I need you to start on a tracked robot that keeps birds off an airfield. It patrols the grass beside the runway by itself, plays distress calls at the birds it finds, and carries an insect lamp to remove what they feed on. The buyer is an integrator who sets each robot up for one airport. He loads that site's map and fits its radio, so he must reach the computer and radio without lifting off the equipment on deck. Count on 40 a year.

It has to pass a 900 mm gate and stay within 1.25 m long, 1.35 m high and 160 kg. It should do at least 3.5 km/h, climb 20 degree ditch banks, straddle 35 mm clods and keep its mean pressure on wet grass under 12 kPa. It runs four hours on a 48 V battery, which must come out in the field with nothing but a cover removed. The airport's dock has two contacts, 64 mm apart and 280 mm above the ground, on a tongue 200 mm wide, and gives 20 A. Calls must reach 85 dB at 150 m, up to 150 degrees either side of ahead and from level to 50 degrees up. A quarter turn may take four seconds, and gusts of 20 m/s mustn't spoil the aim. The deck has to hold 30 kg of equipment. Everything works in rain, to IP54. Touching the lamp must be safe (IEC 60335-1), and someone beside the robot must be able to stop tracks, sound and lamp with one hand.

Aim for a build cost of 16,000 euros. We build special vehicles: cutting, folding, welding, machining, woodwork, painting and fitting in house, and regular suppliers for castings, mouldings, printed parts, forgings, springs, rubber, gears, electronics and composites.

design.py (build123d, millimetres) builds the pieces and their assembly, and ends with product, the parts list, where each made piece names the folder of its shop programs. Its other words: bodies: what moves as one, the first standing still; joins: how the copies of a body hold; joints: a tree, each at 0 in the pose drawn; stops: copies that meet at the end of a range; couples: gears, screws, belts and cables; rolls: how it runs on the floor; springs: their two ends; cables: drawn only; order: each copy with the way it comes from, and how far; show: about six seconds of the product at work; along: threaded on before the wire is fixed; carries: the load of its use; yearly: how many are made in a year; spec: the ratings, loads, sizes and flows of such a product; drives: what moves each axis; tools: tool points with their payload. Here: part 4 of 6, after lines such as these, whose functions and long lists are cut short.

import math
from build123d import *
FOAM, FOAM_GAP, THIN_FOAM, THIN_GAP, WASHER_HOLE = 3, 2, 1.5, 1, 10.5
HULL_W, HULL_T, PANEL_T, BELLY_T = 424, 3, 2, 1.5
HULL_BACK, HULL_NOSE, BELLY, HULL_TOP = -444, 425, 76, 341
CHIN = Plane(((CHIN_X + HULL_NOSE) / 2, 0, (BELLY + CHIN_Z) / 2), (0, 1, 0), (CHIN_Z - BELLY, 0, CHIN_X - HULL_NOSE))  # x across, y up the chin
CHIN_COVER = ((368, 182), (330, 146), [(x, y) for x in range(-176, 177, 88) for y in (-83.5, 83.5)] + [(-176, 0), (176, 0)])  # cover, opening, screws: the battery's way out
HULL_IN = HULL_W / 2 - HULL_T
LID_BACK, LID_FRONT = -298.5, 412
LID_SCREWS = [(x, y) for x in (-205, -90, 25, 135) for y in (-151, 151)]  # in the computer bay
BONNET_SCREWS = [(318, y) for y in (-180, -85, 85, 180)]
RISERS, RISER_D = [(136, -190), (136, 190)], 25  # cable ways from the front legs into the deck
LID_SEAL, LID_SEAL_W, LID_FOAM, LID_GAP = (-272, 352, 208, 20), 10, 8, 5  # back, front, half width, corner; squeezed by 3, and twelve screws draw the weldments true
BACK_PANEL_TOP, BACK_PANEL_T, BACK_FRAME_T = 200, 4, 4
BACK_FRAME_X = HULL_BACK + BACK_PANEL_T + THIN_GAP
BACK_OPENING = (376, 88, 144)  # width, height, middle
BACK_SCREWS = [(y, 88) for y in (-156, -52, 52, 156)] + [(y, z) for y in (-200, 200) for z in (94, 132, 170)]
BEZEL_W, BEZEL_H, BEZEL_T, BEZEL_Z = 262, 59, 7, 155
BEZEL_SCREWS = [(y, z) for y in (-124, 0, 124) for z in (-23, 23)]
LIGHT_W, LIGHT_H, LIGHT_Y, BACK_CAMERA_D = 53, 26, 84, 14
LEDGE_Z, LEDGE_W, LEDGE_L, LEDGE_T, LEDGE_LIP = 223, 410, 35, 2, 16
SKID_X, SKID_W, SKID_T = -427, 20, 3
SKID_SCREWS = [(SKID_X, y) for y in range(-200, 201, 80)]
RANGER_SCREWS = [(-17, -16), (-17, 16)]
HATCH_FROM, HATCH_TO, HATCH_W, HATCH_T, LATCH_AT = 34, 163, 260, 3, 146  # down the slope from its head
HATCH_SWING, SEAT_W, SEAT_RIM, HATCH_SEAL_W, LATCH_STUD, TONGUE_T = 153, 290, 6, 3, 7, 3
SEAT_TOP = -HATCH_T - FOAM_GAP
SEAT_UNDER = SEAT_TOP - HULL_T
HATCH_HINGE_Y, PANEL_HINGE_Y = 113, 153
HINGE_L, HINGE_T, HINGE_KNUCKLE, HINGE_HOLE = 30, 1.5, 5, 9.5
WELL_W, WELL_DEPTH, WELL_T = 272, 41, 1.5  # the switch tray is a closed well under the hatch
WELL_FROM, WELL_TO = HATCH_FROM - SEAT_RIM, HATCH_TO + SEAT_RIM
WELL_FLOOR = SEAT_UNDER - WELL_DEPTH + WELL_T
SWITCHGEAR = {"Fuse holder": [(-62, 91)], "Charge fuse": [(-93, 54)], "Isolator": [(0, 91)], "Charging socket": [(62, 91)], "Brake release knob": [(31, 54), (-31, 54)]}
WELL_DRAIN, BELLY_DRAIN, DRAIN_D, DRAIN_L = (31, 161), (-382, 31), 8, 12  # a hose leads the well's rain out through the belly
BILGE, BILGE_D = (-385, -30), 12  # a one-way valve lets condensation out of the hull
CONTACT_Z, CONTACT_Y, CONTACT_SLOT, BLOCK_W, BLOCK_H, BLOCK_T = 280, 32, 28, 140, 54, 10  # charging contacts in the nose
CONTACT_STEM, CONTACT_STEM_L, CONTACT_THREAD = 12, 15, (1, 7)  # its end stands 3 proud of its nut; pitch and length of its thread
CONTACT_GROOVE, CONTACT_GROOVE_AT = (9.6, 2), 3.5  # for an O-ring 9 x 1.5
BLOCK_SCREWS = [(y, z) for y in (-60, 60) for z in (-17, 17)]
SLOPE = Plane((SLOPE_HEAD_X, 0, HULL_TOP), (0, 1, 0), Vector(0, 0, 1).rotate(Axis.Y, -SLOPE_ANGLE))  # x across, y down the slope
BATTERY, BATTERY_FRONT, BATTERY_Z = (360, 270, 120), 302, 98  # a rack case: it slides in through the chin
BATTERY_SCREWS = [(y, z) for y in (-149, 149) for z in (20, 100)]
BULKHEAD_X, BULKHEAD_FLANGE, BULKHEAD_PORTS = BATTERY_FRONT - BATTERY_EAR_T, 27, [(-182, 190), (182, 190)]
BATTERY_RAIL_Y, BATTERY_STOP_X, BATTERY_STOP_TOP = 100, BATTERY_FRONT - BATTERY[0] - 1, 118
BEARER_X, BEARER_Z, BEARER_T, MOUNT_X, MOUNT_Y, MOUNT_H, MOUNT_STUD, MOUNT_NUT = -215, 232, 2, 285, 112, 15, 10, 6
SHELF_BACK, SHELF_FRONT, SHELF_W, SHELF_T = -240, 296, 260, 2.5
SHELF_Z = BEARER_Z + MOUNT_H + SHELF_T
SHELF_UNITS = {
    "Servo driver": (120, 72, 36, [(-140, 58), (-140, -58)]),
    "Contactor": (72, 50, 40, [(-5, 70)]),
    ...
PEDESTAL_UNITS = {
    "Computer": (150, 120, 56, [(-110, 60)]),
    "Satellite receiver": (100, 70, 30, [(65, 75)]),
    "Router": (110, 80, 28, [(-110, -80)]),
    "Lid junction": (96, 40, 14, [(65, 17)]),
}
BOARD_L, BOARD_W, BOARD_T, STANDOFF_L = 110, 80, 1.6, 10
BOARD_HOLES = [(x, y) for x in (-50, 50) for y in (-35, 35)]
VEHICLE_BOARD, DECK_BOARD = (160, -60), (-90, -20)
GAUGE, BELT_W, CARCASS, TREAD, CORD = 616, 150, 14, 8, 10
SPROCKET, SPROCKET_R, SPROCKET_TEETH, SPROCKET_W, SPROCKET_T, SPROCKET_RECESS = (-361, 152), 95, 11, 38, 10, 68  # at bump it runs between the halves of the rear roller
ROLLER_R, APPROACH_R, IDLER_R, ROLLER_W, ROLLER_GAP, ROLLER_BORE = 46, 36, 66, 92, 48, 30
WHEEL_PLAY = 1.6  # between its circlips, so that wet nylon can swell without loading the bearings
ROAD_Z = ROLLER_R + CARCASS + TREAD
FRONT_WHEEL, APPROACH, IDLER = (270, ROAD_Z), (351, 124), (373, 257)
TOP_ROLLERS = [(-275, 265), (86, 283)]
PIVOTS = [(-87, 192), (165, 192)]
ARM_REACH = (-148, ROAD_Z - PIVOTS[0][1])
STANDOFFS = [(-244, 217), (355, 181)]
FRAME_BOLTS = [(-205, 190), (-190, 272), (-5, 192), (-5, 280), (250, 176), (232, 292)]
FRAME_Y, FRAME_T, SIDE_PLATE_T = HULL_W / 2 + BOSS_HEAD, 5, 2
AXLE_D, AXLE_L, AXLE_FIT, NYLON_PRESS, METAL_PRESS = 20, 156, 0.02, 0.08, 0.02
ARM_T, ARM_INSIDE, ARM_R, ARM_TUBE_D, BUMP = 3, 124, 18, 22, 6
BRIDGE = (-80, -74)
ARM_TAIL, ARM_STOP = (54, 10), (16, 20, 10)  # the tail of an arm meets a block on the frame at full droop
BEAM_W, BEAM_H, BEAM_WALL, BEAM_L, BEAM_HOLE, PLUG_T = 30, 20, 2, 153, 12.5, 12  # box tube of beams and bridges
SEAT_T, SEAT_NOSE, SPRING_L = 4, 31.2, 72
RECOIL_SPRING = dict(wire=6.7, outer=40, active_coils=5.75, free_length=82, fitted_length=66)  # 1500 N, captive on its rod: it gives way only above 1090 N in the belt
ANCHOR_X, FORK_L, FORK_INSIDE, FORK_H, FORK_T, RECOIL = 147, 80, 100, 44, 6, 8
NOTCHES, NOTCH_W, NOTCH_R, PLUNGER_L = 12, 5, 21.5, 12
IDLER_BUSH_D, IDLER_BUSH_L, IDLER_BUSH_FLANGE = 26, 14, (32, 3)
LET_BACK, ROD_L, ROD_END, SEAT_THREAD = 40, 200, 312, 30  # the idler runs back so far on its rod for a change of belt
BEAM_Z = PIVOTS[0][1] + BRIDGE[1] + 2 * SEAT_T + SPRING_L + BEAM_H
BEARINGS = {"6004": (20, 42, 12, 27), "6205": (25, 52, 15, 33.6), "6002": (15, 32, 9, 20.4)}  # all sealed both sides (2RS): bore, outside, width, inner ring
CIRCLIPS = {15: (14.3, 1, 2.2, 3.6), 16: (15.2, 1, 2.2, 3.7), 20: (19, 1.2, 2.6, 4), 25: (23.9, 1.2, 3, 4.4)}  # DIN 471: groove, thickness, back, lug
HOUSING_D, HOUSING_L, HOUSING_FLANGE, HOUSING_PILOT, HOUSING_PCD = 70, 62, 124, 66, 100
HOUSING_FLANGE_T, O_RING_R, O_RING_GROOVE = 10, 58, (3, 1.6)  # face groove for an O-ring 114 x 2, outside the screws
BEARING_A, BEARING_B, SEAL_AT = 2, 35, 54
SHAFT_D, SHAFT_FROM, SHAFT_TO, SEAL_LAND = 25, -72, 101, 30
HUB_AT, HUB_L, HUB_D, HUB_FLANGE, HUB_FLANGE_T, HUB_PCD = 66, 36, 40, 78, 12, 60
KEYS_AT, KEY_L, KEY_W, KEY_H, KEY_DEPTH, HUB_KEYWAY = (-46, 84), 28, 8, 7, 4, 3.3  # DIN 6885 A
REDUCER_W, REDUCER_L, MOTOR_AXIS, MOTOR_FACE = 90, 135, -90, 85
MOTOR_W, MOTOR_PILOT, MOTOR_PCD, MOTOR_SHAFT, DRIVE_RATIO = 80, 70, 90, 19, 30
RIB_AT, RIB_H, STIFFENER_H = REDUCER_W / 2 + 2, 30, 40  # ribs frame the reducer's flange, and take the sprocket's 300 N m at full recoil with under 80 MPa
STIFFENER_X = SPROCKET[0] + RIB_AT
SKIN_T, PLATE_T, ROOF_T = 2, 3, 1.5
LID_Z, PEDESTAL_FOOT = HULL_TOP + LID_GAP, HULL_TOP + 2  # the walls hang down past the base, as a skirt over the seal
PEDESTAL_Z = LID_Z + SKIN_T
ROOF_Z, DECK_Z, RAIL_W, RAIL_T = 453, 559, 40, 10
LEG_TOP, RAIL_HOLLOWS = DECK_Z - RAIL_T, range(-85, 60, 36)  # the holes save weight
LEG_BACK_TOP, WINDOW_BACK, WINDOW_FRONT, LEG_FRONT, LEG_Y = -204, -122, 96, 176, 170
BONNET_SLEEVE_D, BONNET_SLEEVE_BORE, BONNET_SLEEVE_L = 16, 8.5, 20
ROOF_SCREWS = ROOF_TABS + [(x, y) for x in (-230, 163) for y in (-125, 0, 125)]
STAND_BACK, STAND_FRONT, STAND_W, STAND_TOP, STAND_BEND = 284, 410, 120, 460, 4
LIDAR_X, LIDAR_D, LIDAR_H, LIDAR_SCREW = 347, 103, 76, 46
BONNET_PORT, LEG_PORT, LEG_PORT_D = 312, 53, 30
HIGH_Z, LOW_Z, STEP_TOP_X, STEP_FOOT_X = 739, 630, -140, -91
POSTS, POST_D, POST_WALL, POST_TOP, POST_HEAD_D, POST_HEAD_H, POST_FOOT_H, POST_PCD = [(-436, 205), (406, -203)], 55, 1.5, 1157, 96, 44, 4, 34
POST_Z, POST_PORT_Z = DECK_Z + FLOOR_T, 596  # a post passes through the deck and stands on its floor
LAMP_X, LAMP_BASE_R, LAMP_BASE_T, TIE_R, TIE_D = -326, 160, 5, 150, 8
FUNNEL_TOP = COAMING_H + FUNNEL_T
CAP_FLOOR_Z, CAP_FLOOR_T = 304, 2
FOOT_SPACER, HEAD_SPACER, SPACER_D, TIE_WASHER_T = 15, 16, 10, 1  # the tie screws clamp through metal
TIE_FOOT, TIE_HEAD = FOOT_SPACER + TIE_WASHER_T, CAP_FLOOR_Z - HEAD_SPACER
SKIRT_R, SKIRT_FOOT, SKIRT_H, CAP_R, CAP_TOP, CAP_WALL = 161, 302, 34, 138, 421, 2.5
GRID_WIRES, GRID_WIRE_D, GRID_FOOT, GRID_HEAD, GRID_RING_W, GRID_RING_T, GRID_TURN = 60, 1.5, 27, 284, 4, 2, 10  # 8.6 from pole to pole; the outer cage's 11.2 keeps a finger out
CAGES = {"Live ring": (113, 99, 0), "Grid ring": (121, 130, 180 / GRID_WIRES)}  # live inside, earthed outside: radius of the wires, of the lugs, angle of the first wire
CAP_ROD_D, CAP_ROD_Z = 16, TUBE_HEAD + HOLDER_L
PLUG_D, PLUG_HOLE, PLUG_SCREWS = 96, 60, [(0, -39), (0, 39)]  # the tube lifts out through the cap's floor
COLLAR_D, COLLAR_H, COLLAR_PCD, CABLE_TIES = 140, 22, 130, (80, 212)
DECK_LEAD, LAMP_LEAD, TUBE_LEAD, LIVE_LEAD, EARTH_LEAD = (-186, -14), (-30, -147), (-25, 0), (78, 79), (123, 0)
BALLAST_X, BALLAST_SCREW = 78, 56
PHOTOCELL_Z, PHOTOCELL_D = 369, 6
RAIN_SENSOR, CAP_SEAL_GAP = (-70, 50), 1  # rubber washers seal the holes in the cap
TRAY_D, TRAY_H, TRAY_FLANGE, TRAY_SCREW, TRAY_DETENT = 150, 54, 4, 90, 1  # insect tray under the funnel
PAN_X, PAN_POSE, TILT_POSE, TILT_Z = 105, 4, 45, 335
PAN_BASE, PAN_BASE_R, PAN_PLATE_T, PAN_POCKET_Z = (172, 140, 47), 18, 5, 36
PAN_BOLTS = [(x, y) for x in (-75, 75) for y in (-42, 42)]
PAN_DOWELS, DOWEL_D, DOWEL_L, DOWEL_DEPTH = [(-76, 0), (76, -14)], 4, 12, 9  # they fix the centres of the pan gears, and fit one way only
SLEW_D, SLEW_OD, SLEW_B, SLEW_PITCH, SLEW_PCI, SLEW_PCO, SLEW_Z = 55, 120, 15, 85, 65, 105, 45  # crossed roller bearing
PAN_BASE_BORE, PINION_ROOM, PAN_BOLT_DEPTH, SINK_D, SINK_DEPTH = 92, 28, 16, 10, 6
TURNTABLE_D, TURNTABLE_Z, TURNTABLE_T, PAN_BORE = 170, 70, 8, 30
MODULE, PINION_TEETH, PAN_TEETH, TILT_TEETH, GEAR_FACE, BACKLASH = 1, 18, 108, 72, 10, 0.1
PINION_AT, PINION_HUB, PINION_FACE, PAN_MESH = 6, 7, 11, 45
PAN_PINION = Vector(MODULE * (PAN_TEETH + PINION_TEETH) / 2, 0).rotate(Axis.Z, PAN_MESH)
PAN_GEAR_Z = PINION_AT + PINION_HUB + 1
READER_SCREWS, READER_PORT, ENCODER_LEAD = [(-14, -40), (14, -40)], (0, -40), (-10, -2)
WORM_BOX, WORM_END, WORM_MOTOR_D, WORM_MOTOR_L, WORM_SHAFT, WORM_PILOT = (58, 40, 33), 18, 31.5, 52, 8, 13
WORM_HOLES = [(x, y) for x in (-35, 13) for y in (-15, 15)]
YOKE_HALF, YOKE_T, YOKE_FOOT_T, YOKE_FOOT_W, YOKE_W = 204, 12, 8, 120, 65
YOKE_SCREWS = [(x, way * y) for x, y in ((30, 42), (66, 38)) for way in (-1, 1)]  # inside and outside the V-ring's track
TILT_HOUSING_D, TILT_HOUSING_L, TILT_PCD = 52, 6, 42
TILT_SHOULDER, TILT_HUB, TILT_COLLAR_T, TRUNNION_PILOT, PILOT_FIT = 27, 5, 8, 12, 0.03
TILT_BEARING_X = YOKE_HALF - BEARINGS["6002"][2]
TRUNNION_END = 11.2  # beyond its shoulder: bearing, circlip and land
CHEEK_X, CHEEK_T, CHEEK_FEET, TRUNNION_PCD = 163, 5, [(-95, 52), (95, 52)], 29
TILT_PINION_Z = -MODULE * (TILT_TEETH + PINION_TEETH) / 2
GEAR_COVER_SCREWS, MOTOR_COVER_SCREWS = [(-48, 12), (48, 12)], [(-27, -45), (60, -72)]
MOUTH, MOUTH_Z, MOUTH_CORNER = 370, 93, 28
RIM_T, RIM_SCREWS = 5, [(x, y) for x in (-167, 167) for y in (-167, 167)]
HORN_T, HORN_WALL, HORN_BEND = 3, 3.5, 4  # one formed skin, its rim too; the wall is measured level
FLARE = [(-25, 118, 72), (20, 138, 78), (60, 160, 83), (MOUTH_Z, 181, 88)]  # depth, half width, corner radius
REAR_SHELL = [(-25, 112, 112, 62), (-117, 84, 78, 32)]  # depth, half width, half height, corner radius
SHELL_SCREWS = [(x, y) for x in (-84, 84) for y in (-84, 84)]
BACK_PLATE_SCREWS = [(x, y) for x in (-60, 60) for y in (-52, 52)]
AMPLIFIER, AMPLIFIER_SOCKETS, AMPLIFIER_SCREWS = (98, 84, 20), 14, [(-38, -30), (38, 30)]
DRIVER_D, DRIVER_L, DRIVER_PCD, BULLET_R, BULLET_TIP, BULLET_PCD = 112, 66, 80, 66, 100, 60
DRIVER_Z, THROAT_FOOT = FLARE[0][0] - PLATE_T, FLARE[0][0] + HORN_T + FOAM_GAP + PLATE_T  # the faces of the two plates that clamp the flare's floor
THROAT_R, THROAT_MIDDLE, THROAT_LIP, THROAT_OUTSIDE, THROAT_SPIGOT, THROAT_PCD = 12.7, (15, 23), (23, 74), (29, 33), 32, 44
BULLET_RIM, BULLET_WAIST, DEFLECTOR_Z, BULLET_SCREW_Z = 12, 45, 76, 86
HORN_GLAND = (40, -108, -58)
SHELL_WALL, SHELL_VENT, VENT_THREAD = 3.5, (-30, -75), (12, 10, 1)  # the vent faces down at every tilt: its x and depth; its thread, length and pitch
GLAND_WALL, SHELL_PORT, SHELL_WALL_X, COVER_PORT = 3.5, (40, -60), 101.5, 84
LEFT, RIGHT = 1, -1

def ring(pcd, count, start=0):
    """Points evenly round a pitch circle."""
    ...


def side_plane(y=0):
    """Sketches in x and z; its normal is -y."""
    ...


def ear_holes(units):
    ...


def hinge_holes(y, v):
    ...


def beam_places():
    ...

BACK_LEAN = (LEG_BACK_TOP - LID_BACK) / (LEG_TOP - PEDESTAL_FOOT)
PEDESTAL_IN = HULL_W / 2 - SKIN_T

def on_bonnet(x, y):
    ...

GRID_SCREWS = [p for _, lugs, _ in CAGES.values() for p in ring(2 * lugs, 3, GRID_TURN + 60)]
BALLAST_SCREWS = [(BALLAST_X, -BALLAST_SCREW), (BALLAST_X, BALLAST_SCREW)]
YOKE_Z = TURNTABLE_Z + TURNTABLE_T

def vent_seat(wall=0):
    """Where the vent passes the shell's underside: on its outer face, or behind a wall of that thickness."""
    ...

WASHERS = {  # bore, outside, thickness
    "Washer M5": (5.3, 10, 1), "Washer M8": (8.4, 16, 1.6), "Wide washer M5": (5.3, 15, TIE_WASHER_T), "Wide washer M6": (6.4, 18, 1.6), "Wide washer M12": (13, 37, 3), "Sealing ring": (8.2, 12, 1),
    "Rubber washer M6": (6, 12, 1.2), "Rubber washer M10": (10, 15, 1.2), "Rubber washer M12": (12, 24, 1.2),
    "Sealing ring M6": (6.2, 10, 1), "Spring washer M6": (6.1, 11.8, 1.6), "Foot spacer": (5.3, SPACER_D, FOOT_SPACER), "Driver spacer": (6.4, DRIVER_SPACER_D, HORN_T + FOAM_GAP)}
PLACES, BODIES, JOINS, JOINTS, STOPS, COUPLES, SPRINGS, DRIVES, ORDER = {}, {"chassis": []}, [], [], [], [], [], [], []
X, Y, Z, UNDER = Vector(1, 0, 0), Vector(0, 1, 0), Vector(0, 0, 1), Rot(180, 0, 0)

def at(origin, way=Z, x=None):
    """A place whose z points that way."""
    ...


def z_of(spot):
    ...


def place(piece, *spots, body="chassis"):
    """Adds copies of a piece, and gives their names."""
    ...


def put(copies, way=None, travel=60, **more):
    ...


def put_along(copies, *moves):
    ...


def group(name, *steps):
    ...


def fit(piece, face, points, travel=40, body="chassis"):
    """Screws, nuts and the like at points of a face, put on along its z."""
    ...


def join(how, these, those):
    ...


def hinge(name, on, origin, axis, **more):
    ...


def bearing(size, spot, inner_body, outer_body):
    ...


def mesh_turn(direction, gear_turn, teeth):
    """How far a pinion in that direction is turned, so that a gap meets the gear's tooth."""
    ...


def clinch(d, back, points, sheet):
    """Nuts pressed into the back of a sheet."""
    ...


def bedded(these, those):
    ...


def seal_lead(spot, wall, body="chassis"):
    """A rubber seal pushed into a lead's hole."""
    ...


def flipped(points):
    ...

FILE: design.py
def fit_board(piece, spot, plate):
    """A circuit board on four standoffs pressed into a plate whose underside is at that place."""
    standoffs = fit("Board standoff", spot, BOARD_HOLES)
    join("press", standoffs["put"], plate)
    seat = spot * Pos(0, 0, STANDOFF_L)
    return [standoffs, put(place(piece, seat), Z), fit("Button screw M3x6", seat * Pos(0, 0, BOARD_T), BOARD_HOLES)]


def fit_units(units, z):
    return [*[put(place(name, *[Pos(x, y, z) for x, y in unit[3]]), Z, 220) for name, unit in units.items()], fit("Cap screw M4x8", Pos(0, 0, z + 3), ear_holes(units))]


def fit_panel_part(copies, spot, nut, *moves, panel=PANEL_T):
    """A unit through a panel, and its nut from behind."""
    return [put(copies, z_of(spot)), put_along(place(nut, spot * Pos(0, 0, -panel) * UNDER), *moves)]


def fit_hinges(face, y, moving_body="chassis"):
    spots, heads = [face * Pos(way * y, 0) for way in (-1, 1)], face * Pos(0, 0, HINGE_T)
    return [
        *[put(place("Hinge fixed leaf", spot) + place("Hinge moving leaf", spot, body=moving_body), z_of(face)) for spot in spots],
        fit("Button screw M3x8", heads, hinge_holes(y, -HINGE_HOLE)),
        fit("Button screw M3x5", heads, hinge_holes(y, HINGE_HOLE), body=moving_body),
    ]


def weld_hull():
    floor, top, slope = place("Hull floor", Pos()), place("Hull top", Pos(0, 0, HULL_TOP - PANEL_T)), place("Hull slope", Pos())
    sides = place("Hull side", *[Pos(0, s * (HULL_IN + HULL_T / 2)) for s in (LEFT, RIGHT)])
    frame, lip = place("Back frame", Pos(BACK_FRAME_X, 0)), place("Back lip", Pos(HULL_BACK + PANEL_T, 0))
    bulkhead, stop = place("Bulkhead", Pos(BULKHEAD_X, 0)), place("Battery stop", Pos(BATTERY_STOP_X, 0))
    rails = place("Battery rail", *[Pos(0, s * BATTERY_RAIL_Y) for s in (LEFT, RIGHT)])
    stiffeners = [place("Drive stiffener", Pos(STIFFENER_X + HULL_T / 2, s * HULL_IN) * Rot(0, 0, 90 - 90 * s)) for s in (LEFT, RIGHT)]
    rib_x = (STIFFENER_X + BACK_FRAME_X + BACK_FRAME_T) / 2
    ribs = [place("Drive rib", *[Pos(rib_x, s * (HULL_IN - RIB_H / 2), SPROCKET[1] + way * (RIB_AT + HULL_T / 2)) for way in (-1, 1)]) for s in (LEFT, RIGHT)]
    bosses = [place("Hull boss", *[at((x, s * FRAME_Y, z), s * Y) for x, z in FRAME_BOLTS]) for s in (LEFT, RIGHT)]
    nuts = place("Weld nut M8", *[at((x, y, HULL_TOP - PANEL_T), -Z) for x, y in LID_SCREWS + BONNET_SCREWS])
    bearer = place("Bearer", at((BEARER_X - 14, 0, BEARER_Z), -Z))
    spacer, seat = place("Hatch spacer", Location(SLOPE) * Pos(0, 0, -PANEL_T)), place("Hatch seat", Location(SLOPE) * Pos(0, 0, SEAT_TOP))
    tray, ends = place("Switch tray", Location(SLOPE) * Pos(0, 0, SEAT_UNDER)), place("Tray end", *[Location(SLOPE) * Pos(0, y, SEAT_UNDER) for y in (WELL_FROM + WELL_T, WELL_TO)])
    stubs = place("Drain stub", Location(SLOPE) * Pos(*WELL_DRAIN, WELL_FLOOR) * UNDER, Pos(*BELLY_DRAIN, BELLY))
    ledge = place("Ledge", Pos(HULL_BACK, 0, LEDGE_Z))
    for these, those in (
            (sides, floor + top + slope + frame + bearer + bulkhead + lip), (floor, frame + top + bulkhead + rails + stop), (rails, bulkhead + stop), (sides[:1], bosses[0]), (sides[1:], bosses[1]), (top, nuts + slope),
            (slope, spacer + ledge + lip), (seat, spacer + tray + ends), (tray, ends + stubs[:1]), (floor, stubs[1:]), (frame, lip)):
        join("weld", these, those)  # MIG; the lip is welded from inside
    for side, stiffener, pair in zip(sides, stiffeners, ribs):
        join("weld", stiffener, [side] + floor + slope)  # with the side clamped flat to a jig, and no bead toward the reducer
        join("weld", pair, [side] + stiffener + frame)
    valve = place("Drain valve", Pos(*BILGE, BELLY + BELLY_T))
    join("press", floor, valve)
    deck_plate = group("hull top", put(top), put(nuts, -Z))
    stern = group("hull slope", put(slope), put(lip, X), put(spacer, -SLOPE.z_dir), put(seat, -SLOPE.z_dir), put(tray, -SLOPE.z_dir), put(ends, -SLOPE.z_dir), put(stubs[:1], -SLOPE.z_dir), put(ledge, -X))
    nutted = group("bulkhead", put(bulkhead), clinch(5, at((BULKHEAD_X - PANEL_T, 0, BATTERY_Z), -X), flipped(BATTERY_SCREWS), bulkhead))
    ORDER.extend([
        put(floor), clinch(4, at((HULL_NOSE - BELLY_T, 0, CONTACT_Z), -X), BLOCK_SCREWS, floor), clinch(5, Pos(0, 0, BELLY + BELLY_T), SKID_SCREWS, floor),
        clinch(5, Location(CHIN) * Pos(0, 0, -BELLY_T) * UNDER, CHIN_COVER[2], floor), put(stop + stubs[1:], Z), put(rails, Z), put(nutted, Z, 280),
        put(sides[:1], Y), put(sides[1:], -Y), put(bosses[0], Y), put(bosses[1], -Y), put(frame, -X),
        put(stiffeners[0], -Y), put(stiffeners[1], Y), put(ribs[0], -Y), put(ribs[1], Y), put(bearer, Z, 150), put(deck_plate, Z), put_along(stern, -X * 15, Z * 220),
        put(valve, Z, 20), put(place("Skid strip", Pos(0, 0, BELLY)), -Z), fit("Button screw M5x8", Pos(0, 0, BELLY - SKID_T) * UNDER, flipped(SKID_SCREWS))])


def fit_track_drive(s, side):
    """Servo motor, reducer, bearing housing and shaft of one side."""
    drive, rotor, out = f"{side} drive", f"{side} rotor", s * Y
    wall = at((SPROCKET[0], s * HULL_W / 2, SPROCKET[1]), out)
    inside = wall * Pos(0, 0, -HULL_T)
    flange = at((inside * Pos(MOTOR_FACE, 0, MOTOR_AXIS)).position, -X, Z)
    reducer = place("Reducer case", inside) + place("Reducer input", flange, body=rotor) + place("Reducer output", inside, body=drive)
    motor = [place(f"Track motor {part}", flange, body=rotor if part == "shaft" else "chassis")[0] for part in ("case", "shaft", "brake", "encoder")]
    gearmotor = group(f"{side} gearmotor", put(reducer), put(motor, X), fit("Cap screw M6x20", flange * Pos(0, 0, -10) * UNDER, ring(MOTOR_PCD, 4, 45), 25))
    housing, shaft = place("Drive housing", wall), place("Drive shaft", wall, body=drive)
    bearings = [bearing("6205", wall * Pos(0, 0, z), drive, "chassis") for z in (BEARING_A, BEARING_B)]
    seal = place("Shaft seal", wall * Pos(0, 0, SEAL_AT))
    keys = place("Key", *[wall * at((SHAFT_D / 2 - KEY_DEPTH, 0, z), X, Z) for z in KEYS_AT], body=drive)
    join("press", housing, seal + [rings[1] for rings in bearings])
    join("press", shaft, keys + [rings[0] for rings in bearings])
    # No press force passes through balls: the outer bearing goes onto the shaft by its inner ring, and with it into the housing by its outer ring;
    # the inner bearing is pressed home by both rings at once, while the shaft's end is backed. The seal comes last.
    spindle = group(f"{side} drive shaft", put(shaft), put(bearings[1], -out, 140))
    spacer = place("Bearing spacer", wall * Pos(0, 0, BEARING_A + BEARINGS["6205"][2]), body=drive)
    cartridge = group(
        f"{side} drive housing", put(housing), put(spindle, out, 160), put(spacer, -out, 120), put(bearings[0], -out, 100), put(seal, out),
        put(place("Circlip 25", wall * Pos(0, 0, BEARING_A - CIRCLIPS[25][1]), body=drive), -out, 80), put(keys, X, 20), put(place("O-ring", wall * Pos(0, 0, 0.6)), -out, 80))
    ORDER.extend([put_along(gearmotor, -out * 100, X * 40, Z * 8, X * 190, Z * 260), put(cartridge, out, 100)])
    ORDER.extend(fit(piece, wall * Pos(0, 0, HOUSING_FLANGE_T + z), ring(HOUSING_PCD, 4, 45)) for piece, z in (("Sealing ring", 0), ("Cap screw M8x25", 1)))
    hinge(drive, "chassis", wall.position, Y)
    hinge(rotor, "chassis", flange.position, X)
    COUPLES.append({"follows": rotor, "drive": drive, "ratio": s * DRIVE_RATIO, "between": reducer[1:], "unit": True})
    # 1.6 N m at 3000 rpm through 30:1 at 90%; 600 degrees a second is 4 km/h
    DRIVES.append({"joint": drive, "by": motor[:2], "rated": 43, "peak": 110, "speed": 600, "brake": True})


def fit_wheel_bearings(name, wheel, middle, carrier):
    """A tolerance ring and a bearing in each face of a wheel; gives these steps, and both faces."""
    ends, steps = [middle * Rot(turn, 0, 0) * Pos(0, 0, ROLLER_W / 2) for turn in (0, 180)], []
    for end in ends:
        seat = end * Pos(0, 0, -BEARINGS["6004"][2])
        liner, rings = place("Tolerance ring", seat, body=name), bearing("6004", seat, carrier, name)
        join("press", liner, wheel + rings[1:])
        steps += [put(liner, z_of(end), 30), put(rings, z_of(end), 30)]
    hinge(name, carrier, middle.position, Y)
    return steps, ends


def build_wheel(name, piece, axle_piece, middle, carrier):
    """A wheel with two bearings and two circlips on its axle, built aside; gives the group, the wheel and the axle."""
    wheel, axle = place(piece, middle, body=name), place(axle_piece, middle, body=carrier)
    bearings, ends = fit_wheel_bearings(name, wheel, middle, carrier)
    circlips = [fit("Circlip 20", end * Pos(0, 0, WHEEL_PLAY / 2), [(0, 0)], body=carrier) for end in ends]
    return group(name, put(wheel), *bearings, put(axle, z_of(middle), 150), *circlips), wheel, axle


def fit_track_unit(s, side):
    out, middle, drive = s * Y, s * GAUGE / 2, f"{side} drive"
    across = lambda p, y=0: at((p[0], middle + s * y, p[1]), out)
    face = lambda y: Location(side_plane(y)) if s < 0 else Location(side_plane(y)) * UNDER
    seen = lambda points, way=1: [(x, -s * way * z) for x, z in points]
    outer, inner = lambda y: face(s * y), lambda y: face(s * y) * UNDER
    frame = place("Track frame", Pos(0, s * (FRAME_Y + FRAME_T / 2)))
    roots = [Pos(x, s * (FRAME_Y + FRAME_T), z) * Rot(0, turn, 0) * Rot(90 - 90 * s, 0, 0) for (x, z), turn in zip([*beam_places(), (ANCHOR_X, IDLER[1])], (0, 0, 90))]
    beams = place("Spring beam", *roots)
    stops = place("Arm stop", *[Pos(x + ARM_TAIL[0], s * (FRAME_Y + FRAME_T + ARM_STOP[1] / 2), z + ARM_TAIL[1]) for x, z in PIVOTS])
    join("weld", frame, beams + stops)
    steps, wheels = [put(frame), put(beams + stops, out)], {}

    for (x, z), which, stop in zip(PIVOTS, ("rear", "middle"), stops):
        arm, pivot, half = f"{side} {which} arm", Pos(x, middle, z), ARM_INSIDE / 2 + ARM_T
        tube = place("Arm tube", across((x, z)), body=arm)
        plates = place("Arm plate", *[pivot * Pos(0, way * (half - ARM_T / 2)) for way in (1, -1)], body=arm)
        bridge = place("Arm bridge", pivot * Pos(BRIDGE[0], -ARM_INSIDE / 2, BRIDGE[1]), body=arm)
        join("weld", plates, tube + bridge)
        ends = [at((x, middle + way * half, z), way * Y) for way in (1, -1)]
        bushes = place("Pivot bush", *ends, body=arm)
        join("press", tube, bushes)  # the bushes are sold oversize and drawn as fitted
        low, high = pivot * Pos(BRIDGE[0], 0, BRIDGE[1] + BEAM_H / 2), at((x + BRIDGE[0], middle, BEAM_Z - BEAM_H / 2), -Z)
        seats = place("Spring seat", low, body=arm) + place("Spring seat", high)
        spring = place("Road spring", low * Pos(0, 0, SEAT_T))
        hinge(arm, "chassis", pivot.position, Y, range=[0, BUMP])
        wheel_group, wheel, _ = build_wheel(f"{side} {which} wheel", "Roller", "Arm axle", across((x + ARM_REACH[0], ROAD_Z)), arm)
        wheels[f"{side} {which} wheel"] = wheel
        arm_group = group(
            arm, put(tube), put(plates[:1], Y), put(bridge, -Y), put(plates[1:], -Y), put(bushes[:1], Y), put(bushes[1:], -Y), put(wheel_group, -Z, 100),
            *[fit("Cap screw M8x16", at((x + ARM_REACH[0], middle + way * half, ROAD_Z), way * Y), [(0, 0)], body=arm) for way in (1, -1)],
            put(seats[:1], Z), put(spring, Z), put(seats[1:], Z),
            put(place("Pivot", across((x, z))), -out, 160), fit("Circlip 16", across((x, z), half + 1.2), [(0, 0)]))
        steps.append(put(arm_group, -Z, 120))  # a clamp squeezes the spring until the pivot's screw is in
        SPRINGS.append({"copy": spring[0], "from": [arm, list((low * Pos(0, 0, SEAT_T)).position)], "to": ["chassis", list((high * Pos(0, 0, SEAT_T)).position)]})
        STOPS.extend([{"joint": arm, "at": 0, "between": [plates[s > 0], stop]}, {"joint": arm, "at": BUMP, "between": seats}])

    # The stop nut keeps the spring squeezed on its rod, and its friction keeps the rod from turning. The star wheel tensions the belt with the side plate on,
    # 0.15 a notch, and a ball plunger holds it; with the plate off it lets the idler back by 40 mm, which gives 50 mm of slack.
    slide, ahead = f"{side} tensioner", lambda x: at((x, middle, IDLER[1]), X)
    behind = lambda x: at((x, middle, IDLER[1]), -X)
    back, washer_t = IDLER[0] - FORK_L, WASHERS["Wide washer M12"][2]
    spring_at = ANCHOR_X + BEAM_H / 2 + washer_t
    spring_end = spring_at + RECOIL_SPRING["fitted_length"]
    JOINTS.append({"name": slide, "type": "slide", "on": "chassis", "moves": slide, "at": [IDLER[0], middle, IDLER[1]], "axis": [-1, 0, 0], "range": [0, RECOIL]})
    idler = f"{side} idler"
    wheels[idler], axle = place("Idler", across(IDLER), body=idler), place("Idler axle", across(IDLER), body=slide)
    bearings, faces = fit_wheel_bearings(idler, wheels[idler], across(IDLER), slide)
    pressed = group(idler, put(wheels[idler]), *bearings)
    locate = [fit(piece, spot * Pos(0, 0, z), [(0, 0)], body=slide) for spot in faces for piece, z in (("Idler bush", 0), ("Circlip 20", IDLER_BUSH_L + WHEEL_PLAY / 2))]
    spring, seat = place("Recoil spring", ahead(spring_at)), place("Recoil seat", behind(spring_end), body=slide)
    front_washer, rear_washer = place("Wide washer M12", behind(spring_at)), place("Wide washer M12", behind(ANCHOR_X - BEAM_H / 2), body=slide)
    fork_group = group(
        slide, put(place("Idler fork", Pos(IDLER[0], middle, IDLER[1]), body=slide)), put(place("Ball plunger", behind(back) * Pos(NOTCH_R, 0), body=slide), X, 30),
        put(place("Star wheel", behind(back), body=slide), -X), fit("Circlip 16", ahead(back + FORK_T + 0.3), [(0, 0)], 20, slide), put(place("Tension rod", ahead(ROD_END), body=slide), -X),
        put(place("Locknut M12", ahead(spring_end + SEAT_T), body=slide), -X, 140), put(seat, -X, 130), put(spring, -X, 130), put(front_washer, -X),
        put(pressed, X, 120), put(axle, out, 180), *locate)
    SPRINGS.append({"copy": spring[0], "from": ["chassis", list(ahead(spring_at).position)], "to": [slide, list(ahead(spring_end).position)]})
    STOPS.extend([{"joint": slide, "at": 0, "between": rear_washer + beams[2:]}, {"joint": slide, "at": RECOIL, "between": seat + front_washer}])
    end = AXLE_L / 2 + FRAME_T + 0.5
    guide = lambda spot: [fit("End washer", spot, [(0, 0)], body=slide), fit("Button screw M8x16", spot * Pos(0, 0, ARM_T), [(0, 0)], body=slide)]
    steps += [
        put(fork_group, X, 300), put(rear_washer, -X, 30), put(place("Stop nut M12", behind(ANCHOR_X - BEAM_H / 2 - washer_t), body=slide), -X, 30), *guide(across(IDLER, -end) * UNDER)]

    for which, piece, p, way in (
            ("front wheel", "Roller", FRONT_WHEEL, out), ("approach wheel", "Approach roller", APPROACH, out), ("rear top roller", "Roller", TOP_ROLLERS[0], out), ("front top roller", "Roller", TOP_ROLLERS[1], Z)):
        wheel_group, wheels[f"{side} {which}"], _ = build_wheel(f"{side} {which}", piece, "Fixed axle", across(p), "chassis")
        steps.append(put(wheel_group, way, 180))
    fixed = [FRONT_WHEEL, APPROACH, *TOP_ROLLERS, *PIVOTS, *STANDOFFS]
    steps += [put(place("Standoff", *map(across, STANDOFFS)), out, 180), fit("Cap screw M8x20", inner(FRAME_Y), seen(fixed, -1))]

    hub = at((SPROCKET[0], s * HULL_W / 2 + s * HUB_AT, SPROCKET[1]), out)
    sprocket, track = place("Sprocket", across(SPROCKET), body=drive), place("Track", Pos(0, middle))
    plate_y = FRAME_Y + FRAME_T + AXLE_L
    unit = group(f"{side} track unit", *steps)
    plate, plugs = place("Side plate", Pos(0, s * (plate_y + SIDE_PLATE_T / 2))), place("Beam plug", *[root * Pos(0, AXLE_L) for root in roots])
    join("weld", plate, plugs)  # tacked with the plate on its frame, so that they line up with the beams
    cover = group(f"{side} side plate", put(plate), put(plugs, -out))
    ORDER.extend([
        put(unit, out, 120), fit("Cap screw M10x20", outer(FRAME_Y + FRAME_T), seen(FRAME_BOLTS), 180),
        put(place("Sprocket hub", hub, body=drive), out, 120), put(sprocket, out, 120),
        fit("Shoulder screw", across(SPROCKET, -SPROCKET_T / 2), ring(HUB_PCD, 4, 45), body=drive),
        fit("End washer", hub * Pos(0, 0, HUB_L), [(0, 0)], body=drive), fit("Cap screw M8x16", hub * Pos(0, 0, HUB_L + ARM_T), [(0, 0)], body=drive),
        put(track, in_place="wound"),  # the endless track goes on from the side, over the idler last, which is let back for it
        put(cover, out), fit("Button screw M8x16", outer(plate_y + SIDE_PLATE_T), seen(fixed)), *guide(across(IDLER, end))])
    COUPLES.extend({"follows": name, "drive": drive, "between": wheel + sprocket, "belt": track[0]} for name, wheel in wheels.items())


def fit_switchgear():
    for piece, points in SWITCHGEAR.items():
        for u, v in points:
            spot = Location(SLOPE) * Pos(u, v, WELL_FLOOR)
            drop = (spot.position.Z - BACK_OPENING[2] - 20) / SLOPE.z_dir.Z  # each nut comes in through the back opening
            ORDER.extend(fit_panel_part(place(piece, spot), spot, "Panel nut M22", -SLOPE.z_dir * drop, -X * 230, panel=WELL_T))


def fit_out_hull():
    """Battery, electronics, charging contacts and back panel."""
    nose = at((HULL_NOSE, 0, CONTACT_Z), X)
    block, studs = nose * Pos(0, 0, THIN_GAP), [(-CONTACT_Y, 0), (CONTACT_Y, 0)]
    sealed = [
        group(f"{pole} contact", put(place("Charging contact", block * Pos(*p, BLOCK_T))), put(place("Contact O-ring", block * Pos(*p, BLOCK_T - CONTACT_GROOVE_AT)), -X, 20))
        for pole, p in zip(("plus", "minus"), studs)]
    contacts = group(
        "charging contacts", put(place("Contact block", block)), *[put(stud, X) for stud in sealed], fit("Panel nut M12", block * UNDER, studs),
        *[fit(piece, block * UNDER * Pos(0, 0, CONTACT_STEM_L - BLOCK_T + z), studs) for piece, z in (("Wide washer M6", 0), ("Spring washer M6", 1.6), ("Cap screw M6x20", 3.2))])
    shelf = place("Shelf", Pos(0, 0, SHELF_Z))
    mounts = [(x, y) for x in (BEARER_X, MOUNT_X) for y in (-MOUNT_Y, MOUNT_Y)]
    nuts = place("Stop nut M6", *[at((x, y, BEARER_Z - BEARER_T), -Z) for x, y in mounts])
    electronics = group("shelf", put(shelf), clinch(4, Pos(0, 0, SHELF_Z - SHELF_T) * UNDER, flipped(ear_holes(SHELF_UNITS)), shelf), *fit_board("Vehicle board", Pos(*VEHICLE_BOARD, SHELF_Z - SHELF_T), shelf), *fit_units(SHELF_UNITS, SHELF_Z))
    outside = at((HULL_BACK, 0, 0), -X, Y)  # x across, y downward
    bezel_at = outside * Pos(0, -BEZEL_Z)
    bezel, camera, sheet = place("Light bezel", bezel_at), place("Back camera", bezel_at), place("Back panel", Pos(HULL_BACK, 0))
    nose_gasket, bezel_gasket, back_gasket = place("Contact gasket", nose), place("Bezel gasket", bezel_at), place("Back gasket", Pos(BACK_FRAME_X, 0))
    for gasket, seat in ((nose_gasket, "Hull floor-1"), (bezel_gasket, sheet[0]), (back_gasket, "Back frame-1")):
        join("glue", gasket, [seat])
    join("glue", bezel, camera)
    panel = group(
        "back panel", put(sheet), put(bezel_gasket, -X), fit("Back light", bezel_at * Pos(0, 0, THIN_GAP), [(-LIGHT_Y, 0), (LIGHT_Y, 0)]), put(bezel, -X), put(camera, X),
        fit("Button screw M4x12", bezel_at * Pos(0, 0, BEZEL_T), BEZEL_SCREWS))
    ledge = Pos(HULL_BACK, 0, LEDGE_Z)
    ORDER.extend([
        put(nose_gasket, X), fit("Washer M5", nose, BLOCK_SCREWS), put(contacts, X), fit("Cap screw M4x16", block * Pos(0, 0, BLOCK_T), BLOCK_SCREWS),
        *[put_along(place("Grommet 30", at((BULKHEAD_X, y, z), X)), X * 15, Y * (-y / 3), X * 120) for y, z in BULKHEAD_PORTS],
        fit("Rubber mount", Pos(0, 0, BEARER_Z), mounts, 130), put_along(nuts[:2], -Z * 10, X * 40, Z * 150), put_along(nuts[2:], -Z * 10, -X * 40, Z * 150),
        put(electronics, Z, 120), fit("Cap screw M6x8", Pos(0, 0, SHELF_Z), mounts, 110),
        # the battery is unplugged and changed through the chin, with nothing else taken off
        put(place("Battery", Pos(BATTERY_FRONT, 0, BATTERY_Z)), X, 500), fit("Cap screw M5x8", at((BATTERY_FRONT, 0, BATTERY_Z), X), BATTERY_SCREWS, 130),
        *fit_cover("Chin", Location(CHIN), CHIN_COVER[2], ["Hull floor-1"], PLATE_T),
        put(back_gasket, -X), fit("Washer M5", outside * Pos(0, 0, HULL_BACK - BACK_FRAME_X), flipped(BACK_SCREWS)), put(panel, -X, 80), fit("Button screw M5x10", outside, flipped(BACK_SCREWS)),
        *fit_hinges(outside * Pos(0, -BACK_PANEL_TOP), PANEL_HINGE_Y),
        seal_lead(outside * Pos(0, -LEDGE_Z - 8), ["Hull slope-1"]),
        put(place("Ranger case", ledge) + place("Ranger window", ledge), -X), fit("Button screw M3x8", ledge * Pos(0, 0, -LEDGE_T) * UNDER, RANGER_SCREWS, 12),
    ])


def fit_hatch():
    face, lock = Location(SLOPE), Location(SLOPE) * Pos(0, LATCH_AT)
    gasket, hatch = place("Hatch gasket", face * Pos(0, 0, SEAT_TOP)), place("Hatch", face, body="hatch")
    latch = place("Latch body", lock, body="hatch") + place("Latch knob", lock, body="latch")
    join("glue", ["Hatch seat-1"], gasket)  # self-adhesive, like the other gaskets
    lid = group(
        "hatch", put(hatch), put(latch, SLOPE.z_dir), fit("Panel nut M12", lock * Pos(0, 0, -HATCH_T) * UNDER, [(0, 0)], body="hatch"),
        put(place("Latch tongue", lock, body="latch"), -SLOPE.z_dir), fit("Button screw M3x5", lock * Pos(0, 0, SEAT_UNDER - TONGUE_T) * UNDER, [(0, 0)], body="latch"))
    hooked = {"at": list((face * Pos(0, HATCH_TO - 7, SEAT_UNDER)).position), "axis": [0, -1, 0], "angle": 3}  # the tongue goes under the seat first
    leaves = fit_hinges(face * Pos(0, HATCH_FROM), HATCH_HINGE_Y, "hatch")
    ORDER.extend([put(gasket, SLOPE.z_dir), put_along(lid, -SLOPE.y_dir * 11, SLOPE.z_dir * 60) | {"turn": hooked}, *leaves])
    hinge("hatch", "chassis", (face * Pos(0, HATCH_FROM, HINGE_KNUCKLE / 2)).position, Y, range=[0, HATCH_SWING], after={"latch": 90}, holds_by=leaves[0]["put"])
    hinge("latch", "hatch", lock.position, SLOPE.z_dir, range=[0, 90], holds_by=latch)
    STOPS.extend([{"joint": "hatch", "at": 0, "between": hatch + gasket}, {"joint": "hatch", "at": HATCH_SWING, "between": [latch[1], "Pedestal back-1"]}])


def fit_pedestal():
    base, front = place("Pedestal base", Pos(0, 0, LID_Z)), place("Pedestal front", Pos())
    back = place("Pedestal back", at((LID_BACK, 0, PEDESTAL_FOOT), (1, 0, -BACK_LEAN), Y))
    sides = place("Pedestal side", *[Pos(0, s * (PEDESTAL_IN + SKIN_T / 2)) for s in (LEFT, RIGHT)])
    rear_legs = place("Left rear leg", Pos()) + place("Right rear leg", Pos())
    front_legs = place("Front leg", *[Pos(RISERS[0][0], s * RISERS[1][1], PEDESTAL_Z) * Rot(0, 0, 90 - 90 * s) for s in (LEFT, RIGHT)])
    rails = place("Pedestal rail", *[Pos(0, s * RISERS[1][1], LEG_TOP) for s in (LEFT, RIGHT)])
    frame = place("Roof frame", Pos(0, 0, ROOF_Z - SKIN_T))
    stand, cheeks = place("Lidar stand", Pos()), place("Stand side", *[Pos(0, s * (STAND_W - SKIN_T) / 2) for s in (LEFT, RIGHT)])
    sleeves = fit("Bonnet sleeve", Pos(0, 0, PEDESTAL_Z), BONNET_SCREWS)
    for these, those in (
            (base, rear_legs + front_legs + back + front + sides), (frame, rear_legs + front_legs + front + back), (sides, back + front + frame), (back, rear_legs),
            (front, stand + cheeks + sleeves["put"]), (stand, cheeks)):
        join("weld", these, those)  # TIG, ground flush outside
    for k in (0, 1):
        join("weld", [rails[k], sides[k]], [rear_legs[k], front_legs[k]])
    lidar, lidar_screws = Pos(LIDAR_X, 0, STAND_TOP), ring(2 * LIDAR_SCREW * math.sqrt(2), 4, 45)
    rim = group("roof frame", put(frame), clinch(5, Pos(0, 0, ROOF_Z - SKIN_T - PLATE_T) * UNDER, ROOF_SCREWS, frame))
    bridge = group("lidar stand", put(stand), clinch(4, lidar * Pos(0, 0, -PLATE_T) * UNDER, lidar_screws, stand))
    pedestal = group(
        "pedestal", put(base), clinch(4, Pos(0, 0, LID_Z) * UNDER, flipped(ear_holes(PEDESTAL_UNITS)), base), put(rear_legs + front_legs, Z), put(rim, Z, 120), put(back, -X), put(front, X), put(sides[:1], Y), put(sides[1:], -Y), put(rails, Z),
        put(bridge, Z), put(cheeks[:1], Y), put(cheeks[1:], -Y), sleeves)
    port, legs = Location(on_bonnet(BONNET_PORT, 0)), [at((RISERS[0][0], s * LEG_Y, PEDESTAL_Z + LEG_PORT), -s * Y) for s in (LEFT, RIGHT)]
    guarded = group(
        "guarded pedestal", put(pedestal), *[put_along(place("Grommet 30", leg), z_of(leg) * 60, -X * 20, Z * 180) for leg in legs],
        put_along(place("Grommet 20", port), z_of(port) * 20, Vector(LIDAR_X, 0, STAND_TOP - 20) - (port * Pos(0, 0, 20)).position, Z * 60))
    gasket, packer = place("Hull gasket", Pos(0, 0, HULL_TOP + (LID_GAP - LID_FOAM) / 2)), place("Lid packer", Pos(0, 0, HULL_TOP))
    sill, bonnet = Pos(0, 0, ROOF_Z - SKIN_T), Pos(0, 0, PEDESTAL_Z + BONNET_SLEEVE_L)
    roof_gasket = place("Roof gasket", sill)
    join("glue", gasket, ["Hull top-1"])
    join("glue", roof_gasket, frame)
    bedded(packer, ["Hull top-1"])
    # The roof slides out backward, and every lead from the hull unplugs under it. For work on the shelf, pedestal and deck then lift off as one lid,
    # in two slings through the windows under the pedestal's rails.
    ORDER.extend([
        put(packer, Z), put(gasket, Z), put(guarded, Z), fit("Washer M8", Pos(0, 0, PEDESTAL_Z), LID_SCREWS, 220), fit("Cap screw M8x20", Pos(0, 0, PEDESTAL_Z + 1.6), LID_SCREWS, 220),
        fit("Sealing ring", bonnet, BONNET_SCREWS), fit("Button screw M8x40", bonnet * Pos(0, 0, 1), BONNET_SCREWS, 60), *fit_units(PEDESTAL_UNITS, PEDESTAL_Z),
        put(roof_gasket, Z, 120), fit("Washer M5", sill, ROOF_SCREWS), put(place("Roof", sill * Pos(0, 0, THIN_GAP)), Z, 120), fit("Button screw M5x8", sill * Pos(0, 0, THIN_GAP + ROOF_T), ROOF_SCREWS),
        put(place("Lidar", lidar), Z), fit("Cap screw M4x10", lidar * Pos(0, 0, 4), lidar_screws, 90)])


LAMP, PAN = Pos(LAMP_X, 0, HIGH_Z), Pos(PAN_X, 0, LOW_Z)
YOKE = PAN * Rot(0, 0, PAN_POSE)
HORN = YOKE * Pos(0, 0, TILT_Z) * Rot(90 - TILT_POSE, 0, 0)


def build_cage(piece):
    """One electrode of the grid: wires welded to a ring at each end."""
    wires_r, _, first = CAGES[piece]
    foot = LAMP * Pos(0, 0, GRID_FOOT) * Rot(0, 0, GRID_TURN)
    rings = place(piece, foot, foot * Pos(0, 0, GRID_HEAD - GRID_FOOT - GRID_RING_T) * Rot(0, 0, 60))
    wires = fit("Grid wire", foot, ring(2 * wires_r, GRID_WIRES, first))
    join("weld", rings, wires["put"])  # TIG
    return group(piece.lower().replace("ring", "cage"), put(rings[:1]), wires, put(rings[1:], Z))

def fit_lamp():
    floor_at, ties = LAMP * Pos(0, 0, CAP_FLOOR_Z), ring(2 * TIE_R, 4)
    floor, above = place("Cap floor", floor_at), floor_at * Pos(0, 0, CAP_FLOOR_T)
    head = group(
        "lamp head", put(floor), clinch(4, floor_at * UNDER, flipped(PLUG_SCREWS + BALLAST_SCREWS), floor), *[seal_lead(above * Pos(*p), floor) for p in (LAMP_LEAD, LIVE_LEAD, EARTH_LEAD)],
        put(place("Cap collar", floor_at), -Z), fit("Tapping screw 3.5x13", above, ring(COLLAR_PCD, 3, 60)),
        fit("Insulator", floor_at * UNDER, flipped(GRID_SCREWS)), fit("Cap screw M4x8", above, GRID_SCREWS), *[put(build_cage(piece), -Z, 280) for piece in CAGES],
        fit("Button screw M4x8", LAMP * Pos(0, 0, GRID_HEAD - GRID_RING_T) * UNDER, flipped(GRID_SCREWS), 280),
        put(place("Ballast", above * Pos(BALLAST_X, 0)), Z), fit("Cap screw M4x8", above * Pos(0, 0, 2), BALLAST_SCREWS))
    base, funnel, gasket = place("Lamp base", LAMP), place("Funnel", LAMP), place("Tray gasket", Pos(LAMP_X, 0, DECK_Z + TRAY_H + FOAM_GAP))
    foot = group("lamp foot", put(base), put(place("Tube steady", LAMP), Z), fit("Tapping screw 3.5x13", LAMP * Pos(0, 0, FUNNEL_TOP) * UNDER, [(0, 0)]))
    cable_ties = place("Cable tie", *[LAMP * Pos(-TIE_R, 0, z) for z in CABLE_TIES])
    join("glue", funnel, gasket)
    join("tie", cable_ties, ["Tie rod-3"])
    bedded(funnel, ["Lamp coaming-1"] + base)
    bedded(base, ["Deck top-1"])
    rod, plug = place("Cap rod", LAMP * Pos(0, 0, CAP_ROD_Z)), place("Lamp plug", above)
    join("weld", rod, plug)  # TIG
    light = group(
        "lamp tube", put(rod), put(plug, -Z), seal_lead(above * Pos(*TUBE_LEAD, CAP_FLOOR_T), plug), put(place("Tube holder", LAMP * Pos(0, 0, CAP_ROD_Z) * UNDER), -Z), put(place("Lamp tube", LAMP), -Z))
    cap, cell = place("Lamp cap", LAMP * Pos(0, 0, SKIRT_FOOT)), place("Photocell", LAMP * at((-CAP_R - 0.8, 0, PHOTOCELL_Z), -X))
    crown = LAMP * Pos(0, 0, CAP_TOP)
    sensor = crown * Pos(*RAIN_SENSOR, CAP_SEAL_GAP)
    join("glue", cap, cell)
    hat = group(
        "lamp cap", put(cap), put(cell, -X), fit("Rubber washer M12", crown, [RAIN_SENSOR]),
        *fit_panel_part(place("Rain sensor", sensor), sensor, "Panel nut M12", -Z * 130, panel=CAP_WALL + CAP_SEAL_GAP))
    tie, under = lambda piece, z: fit(piece, LAMP * Pos(0, 0, z), ties), LAMP * Pos(0, 0, -SKIN_T) * UNDER
    return [
        seal_lead(LAMP * Pos(*DECK_LEAD), ["Deck top-1"]), put(group("funnel", put(funnel), put(gasket, -Z)), Z, 150), put(foot, Z),
        tie("Foot spacer", 0), tie("Rubber washer M10", FOOT_SPACER - THIN_GAP), tie("Wide washer M5", FOOT_SPACER), tie("Tie rod", TIE_FOOT), put(cable_ties, in_place="tied"),
        fit("Wide washer M5", under, ties), fit("Cap screw M5x30", under * Pos(0, 0, TIE_WASHER_T), ties),
        tie("Head spacer", TIE_HEAD), put(head, Z, 290), tie("Cap screw M5x30", CAP_FLOOR_Z + CAP_FLOOR_T),
        put(light, Z, 320), fit("Thumb screw", above * Pos(0, 0, CAP_FLOOR_T), PLUG_SCREWS), put(hat, Z, 140),
        fit("Rubber washer M6", crown, [(0, 0)]), put(place("Eye bolt", crown * Pos(0, 0, CAP_SEAL_GAP) * Rot(0, 0, 20)), Z)]


def fit_worm_motor(name, case, face, turn, carrier):
    """A gearmotor screwed behind a plate, and its pinion pinned on; gives the steps, the motor's two parts and the pinion."""
    spin = face * Rot(0, 0, turn)
    motor = place(case, face, body=carrier) + place(f"{case} shaft", spin, body=name)
    pinion, pin = place("Pinion", spin * Pos(0, 0, PINION_AT), body=name), fit("Cross pin", spin * at((-7, 0, PINION_AT + PINION_HUB / 2), X), [(0, 0)], 30, name)
    join("press", pinion, pin["put"])
    hinge(name, carrier, face.position, z_of(face))
    return [put(motor, -z_of(face)), fit("Countersunk screw M4x10", face * Pos(0, 0, PAN_PLATE_T), WORM_HOLES, body=carrier), put(pinion, z_of(face)), pin], motor, pinion


def fit_pan_unit():
    hinge("pan", "chassis", PAN.position, Z, range=[90 - PAN_POSE - 170, 90 - PAN_POSE + 170])  # 170 degrees each side of ahead
    steps, motor, pinion = fit_worm_motor("pan pinion", "Pan motor", PAN * Pos(PAN_PINION), mesh_turn(PAN_MESH, PAN_POSE, PAN_TEETH), "chassis")
    sole, base = place("Pan plate", PAN), place("Pan base", PAN)
    bedded(sole, base + ["Deck top-1"])
    plate = group(
        "pan plate", put(sole), *steps, put(place("Pan encoder reader", PAN * Pos(0, 0, PAN_PLATE_T)), Z), fit("Cap screw M3x8", PAN * Pos(0, 0, PAN_PLATE_T + 4), READER_SCREWS))
    slew = place("Slew bearing outer ring", PAN * Pos(0, 0, SLEW_Z)) + place("Slew bearing inner ring", YOKE * Pos(0, 0, SLEW_Z), body="pan")
    gear, scale = place("Pan gear", YOKE, body="pan"), place("Pan encoder ring", YOKE * Pos(0, 0, PAN_GEAR_Z - 6), body="pan")
    skirt, seal = place("Pan skirt", PAN * Pos(0, 0, PAN_BASE[2])), place("V-ring", PAN * Pos(0, 0, TURNTABLE_Z - 8))
    table, bung = place("Turntable", YOKE, body="pan"), place("Bore seal", YOKE * Pos(0, 0, YOKE_Z), body="pan")
    dowels = fit("Dowel", PAN * Pos(0, 0, PAN_PLATE_T + DOWEL_DEPTH - 1) * UNDER, flipped(PAN_DOWELS), 20)
    join("press", base, dowels["put"])
    join("press", table, bung)
    join("glue", gear, scale)  # retaining compound
    join("press", skirt, slew[:1])
    join("press", skirt, seal)  # stretched on
    unit = group(
        "pan unit", put(base), dowels, put(slew, Z), fit("Cap screw M5x20", PAN * Pos(0, 0, SLEW_Z + SLEW_B - 5.4), ring(SLEW_PCO, 8, 22.5)), put(skirt, Z), put(seal, Z),
        put(gear, -Z), fit("Cap screw M5x35", YOKE * Pos(0, 0, PAN_GEAR_Z + SINK_DEPTH) * UNDER, ring(SLEW_PCI, 4, 45), body="pan"), put(scale, -Z),
        put(table, Z), fit("Cap screw M5x25", YOKE * Pos(0, 0, YOKE_Z - SINK_DEPTH), ring(SLEW_PCI, 4), body="pan"), put(plate, -Z))
    COUPLES.append({"follows": "pan pinion", "drive": "pan", "ratio": -PAN_TEETH / PINION_TEETH, "between": pinion + gear})
    DRIVES.append({"joint": "pan", "by": motor, "rated": 10, "peak": 20, "speed": 30, "brake": True})  # 1.8 N m through 6:1; it has no brake: the worm locks itself
    return [seal_lead(PAN * Pos(*READER_PORT, 1), ["Deck top-1"]), put(place("Grommet 30", PAN), Z), put(unit, Z), fit("Cap screw M8x20", PAN * Pos(0, 0, -SKIN_T) * UNDER, PAN_BOLTS), put(bung, Z)]


def fit_hailer():
    hinge("tilt", "pan", HORN.position, -Plane(HORN).x_dir, range=[-10 - TILT_POSE, 60 - TILT_POSE])
    on_horn = lambda piece, spot=Pos(): place(piece, HORN * spot, body="tilt")
    screw = lambda piece, face, points, travel=40: fit(piece, HORN * face, points, travel, "tilt")
    ahead, left = z_of(HORN), Plane(HORN).x_dir
    side = lambda s, x: at((s * x, 0, 0), s * X, Z)  # x ahead
    feet = lambda s: [(z, -s * y) for y, z in CHEEK_FEET]
    flare = on_horn("Horn flare")
    floor, driver_at, clamp_at, blocks = Pos(0, 0, FLARE[0][0]), Pos(0, 0, DRIVER_Z), Pos(0, 0, THROAT_FOOT - PLATE_T), []
    floor_gasket, tube, clamp = on_horn("Driver gasket", floor * Pos(0, 0, HORN_T)), on_horn("Throat"), on_horn("Throat plate", clamp_at)
    exit_gasket, cover_inserts = on_horn("Throat gasket", driver_at * Pos(0, 0, THIN_GAP)), screw("Insert M4", Pos(0, 0, THROAT_LIP[1]), ring(BULLET_PCD, 3, 90))
    join("glue", flare, floor_gasket)
    join("glue", tube, exit_gasket)
    join("press", tube, cover_inserts["put"])
    bedded(tube, clamp)
    throat = group("throat", put(tube), cover_inserts, put(clamp, -ahead), screw("Tapping screw 3.5x13", clamp_at * UNDER, flipped(ring(THROAT_PCD, 3, 90))), put(exit_gasket, -ahead))
    for s, name in ((LEFT, "left"), (RIGHT, "right")):
        block = on_horn("Horn block", Rot(0, 0, 90 - 90 * s))
        inserts = [screw(piece, side(s, CHEEK_X), points) for piece, points in (("Insert M4", ring(TRUNNION_PCD, 3)), ("Insert M5", feet(s)))]
        join("press", block, [copy for step in inserts for copy in step["put"]])  # knurled, and set with heat
        join("glue", flare, block)  # structural acrylic adhesive
        blocks.append(put(group(f"{name} horn block", put(block), *inserts), s * left))
    back = Pos(0, 0, REAR_SHELL[1][0])
    outside = back * Pos(0, 0, -PLATE_T) * UNDER
    amplifier = group("amplifier", put(on_horn("Horn back", back)), put(on_horn("Amplifier", back), ahead), screw("Button screw M4x8", outside, flipped(AMPLIFIER_SCREWS)))

    gland, vent_nut = at(HORN_GLAND, -Y), Location(vent_seat(SHELL_WALL)) * UNDER
    case, gasket = on_horn("Horn shell"), on_horn("Horn gasket", back * Pos(0, 0, THIN_GAP))
    join("glue", case, gasket)
    bedded(case, flare)
    shell = group(
        "horn shell", put(case), put(gasket, -ahead), seal_lead(HORN * at((SHELL_WALL_X, *SHELL_PORT), X), case, "tilt"), screw("Gland", gland, [(0, 0)]),
        put_along(on_horn("Gland nut", gland * Pos(0, 0, -GLAND_WALL) * UNDER), Plane(HORN).y_dir * 60, ahead * 60),
        screw("Shell vent", Location(vent_seat()), [(0, 0)]), put_along(on_horn("Panel nut M12", vent_nut), z_of(HORN * vent_nut) * 30, ahead * 70))

    motor_face = HORN * at((CHEEK_X, 0, TILT_PINION_Z), X, -Y)
    drive_steps, motor, pinion = fit_worm_motor("tilt pinion", "Tilt motor", motor_face, mesh_turn(360 - TILT_POSE, 90, TILT_TEETH) - (270 - TILT_POSE), "tilt")
    cheek = Pos(CHEEK_X, 0, 0)
    turned = lambda points: [(z, -y) for y, z in points]
    cover = on_horn("Motor cover", cheek)
    drive = group(
        "tilt drive", put(on_horn("Drive cheek", cheek)), *drive_steps, put(cover, -left), seal_lead(HORN * at((CHEEK_X - WORM_BOX[2] - 4, COVER_PORT, TILT_PINION_Z), -X), cover, "tilt"),
        screw("Tapping screw 3.5x16", side(LEFT, CHEEK_X + CHEEK_T), turned(MOTOR_COVER_SCREWS)))
    steps = [
        put(flare), *blocks, put(on_horn("Rim frame", Pos(0, 0, MOUTH_Z)), ahead), screw("Cap screw M4x8", Pos(0, 0, MOUTH_Z - HORN_T) * UNDER, RIM_SCREWS, 20),
        put(on_horn("Driver plate", driver_at), -ahead), put(on_horn("Compression driver", driver_at * UNDER), -ahead, 110),
        put(floor_gasket, ahead, 130), screw("Driver spacer", floor, ring(DRIVER_PCD, 4, 45)), put(throat, ahead, 130),
        *[screw(piece, Pos(0, 0, THROAT_FOOT + z), ring(DRIVER_PCD, 4, 45), 130) for piece, z in (("Sealing ring M6", 0), ("Cap screw M6x20", 1))],
        put(shell, -ahead, 110), screw("Tapping screw 3.5x16", Pos(0, 0, FLARE[0][0] + HORN_T), SHELL_SCREWS), put(on_horn("Driver cover"), ahead, 110),
        screw("Cap screw M4x20", Pos(0, 0, BULLET_SCREW_Z), ring(BULLET_PCD, 3, 90)), put(amplifier, -ahead), screw("Tapping screw 3.5x13", outside, BACK_PLATE_SCREWS),
        put(drive, left), put(on_horn("Cheek", Pos(-CHEEK_X - CHEEK_T, 0, 0)), -left)]
    trunnions = []
    for s in (LEFT, RIGHT):
        trunnions += on_horn("Trunnion", side(s, CHEEK_X + CHEEK_T))
        steps += [
            screw("Button screw M5x12", side(s, CHEEK_X + CHEEK_T), feet(s)), put(trunnions[-1:], s * left), screw("Button screw M4x20", side(s, CHEEK_X + CHEEK_T + 5), ring(TRUNNION_PCD, 3))]
    magnet = on_horn("Encoder magnet", side(RIGHT, TILT_BEARING_X + TRUNNION_END))
    join("glue", trunnions[1:], magnet)

    pivot = lambda s, x: YOKE * Pos(0, 0, TILT_Z) * side(s, x)  # x upward
    gear = place("Tilt gear", pivot(LEFT, YOKE_HALF - YOKE_T - GEAR_FACE - TILT_HUB), body="pan")
    steps += [
        put(magnet, -left), put(place("Tilt collar", pivot(RIGHT, YOKE_HALF - YOKE_T - TILT_COLLAR_T), body="pan"), -left), put(gear, left),
        put(on_horn("Gear cover", Pos(CHEEK_X + CHEEK_T, 0, 0)), left), screw("Button screw M3x8", side(LEFT, CHEEK_X + CHEEK_T + 3), turned(GEAR_COVER_SCREWS))]
    for s, name, cap, thickness in ((LEFT, "left", "Tilt cap", SKIN_T), (RIGHT, "right", "Tilt encoder", 5)):
        foot, upright = place("Yoke foot", YOKE * Pos(0, 0, YOKE_Z) * Rot(0, 0, 90 - 90 * s), body="pan"), place("Yoke upright", pivot(s, YOKE_HALF - YOKE_T), body="pan")
        rings = bearing("6002", pivot(s, TILT_BEARING_X), "tilt", "pan")
        join("weld", foot, upright)  # TIG, both sides
        join("press", upright, rings[1:])
        steps += [
            put(group(f"{name} yoke arm", put(foot), put(upright, Z), put(rings, s * left)), s * left, 200), screw("Circlip 15", side(s, YOKE_HALF), [(0, 0)]),
            put(place("Tilt housing", pivot(s, YOKE_HALF), body="pan"), s * left), put(place(cap, pivot(s, YOKE_HALF + TILT_HOUSING_L), body="pan"), s * left),
            fit("Cap screw M4x30", pivot(s, YOKE_HALF + TILT_HOUSING_L + thickness), ring(TILT_PCD, 3), body="pan")]
    COUPLES.append({"follows": "tilt pinion", "drive": "tilt", "ratio": -TILT_TEETH / PINION_TEETH, "between": pinion + gear})
    DRIVES.append({"joint": "tilt", "by": motor, "rated": 13, "peak": 26, "speed": 15, "brake": True})  # 3.5 N m through 4:1; it has no brake: the worm locks itself
    hailer = group("hailer", *steps)
    ORDER.extend([put(hailer, Z, 100), fit("Cap screw M6x16", YOKE * Pos(0, 0, YOKE_Z + YOKE_FOOT_T), [(way * x, y) for way in (-1, 1) for x, y in YOKE_SCREWS], 25, "pan")])


def post_port(x, y):
    """Where the antenna's lead enters a post; z points to the middle of the deck."""
    return at((x - math.copysign(POST_D / 2, x), y, POST_PORT_Z), X * -x)
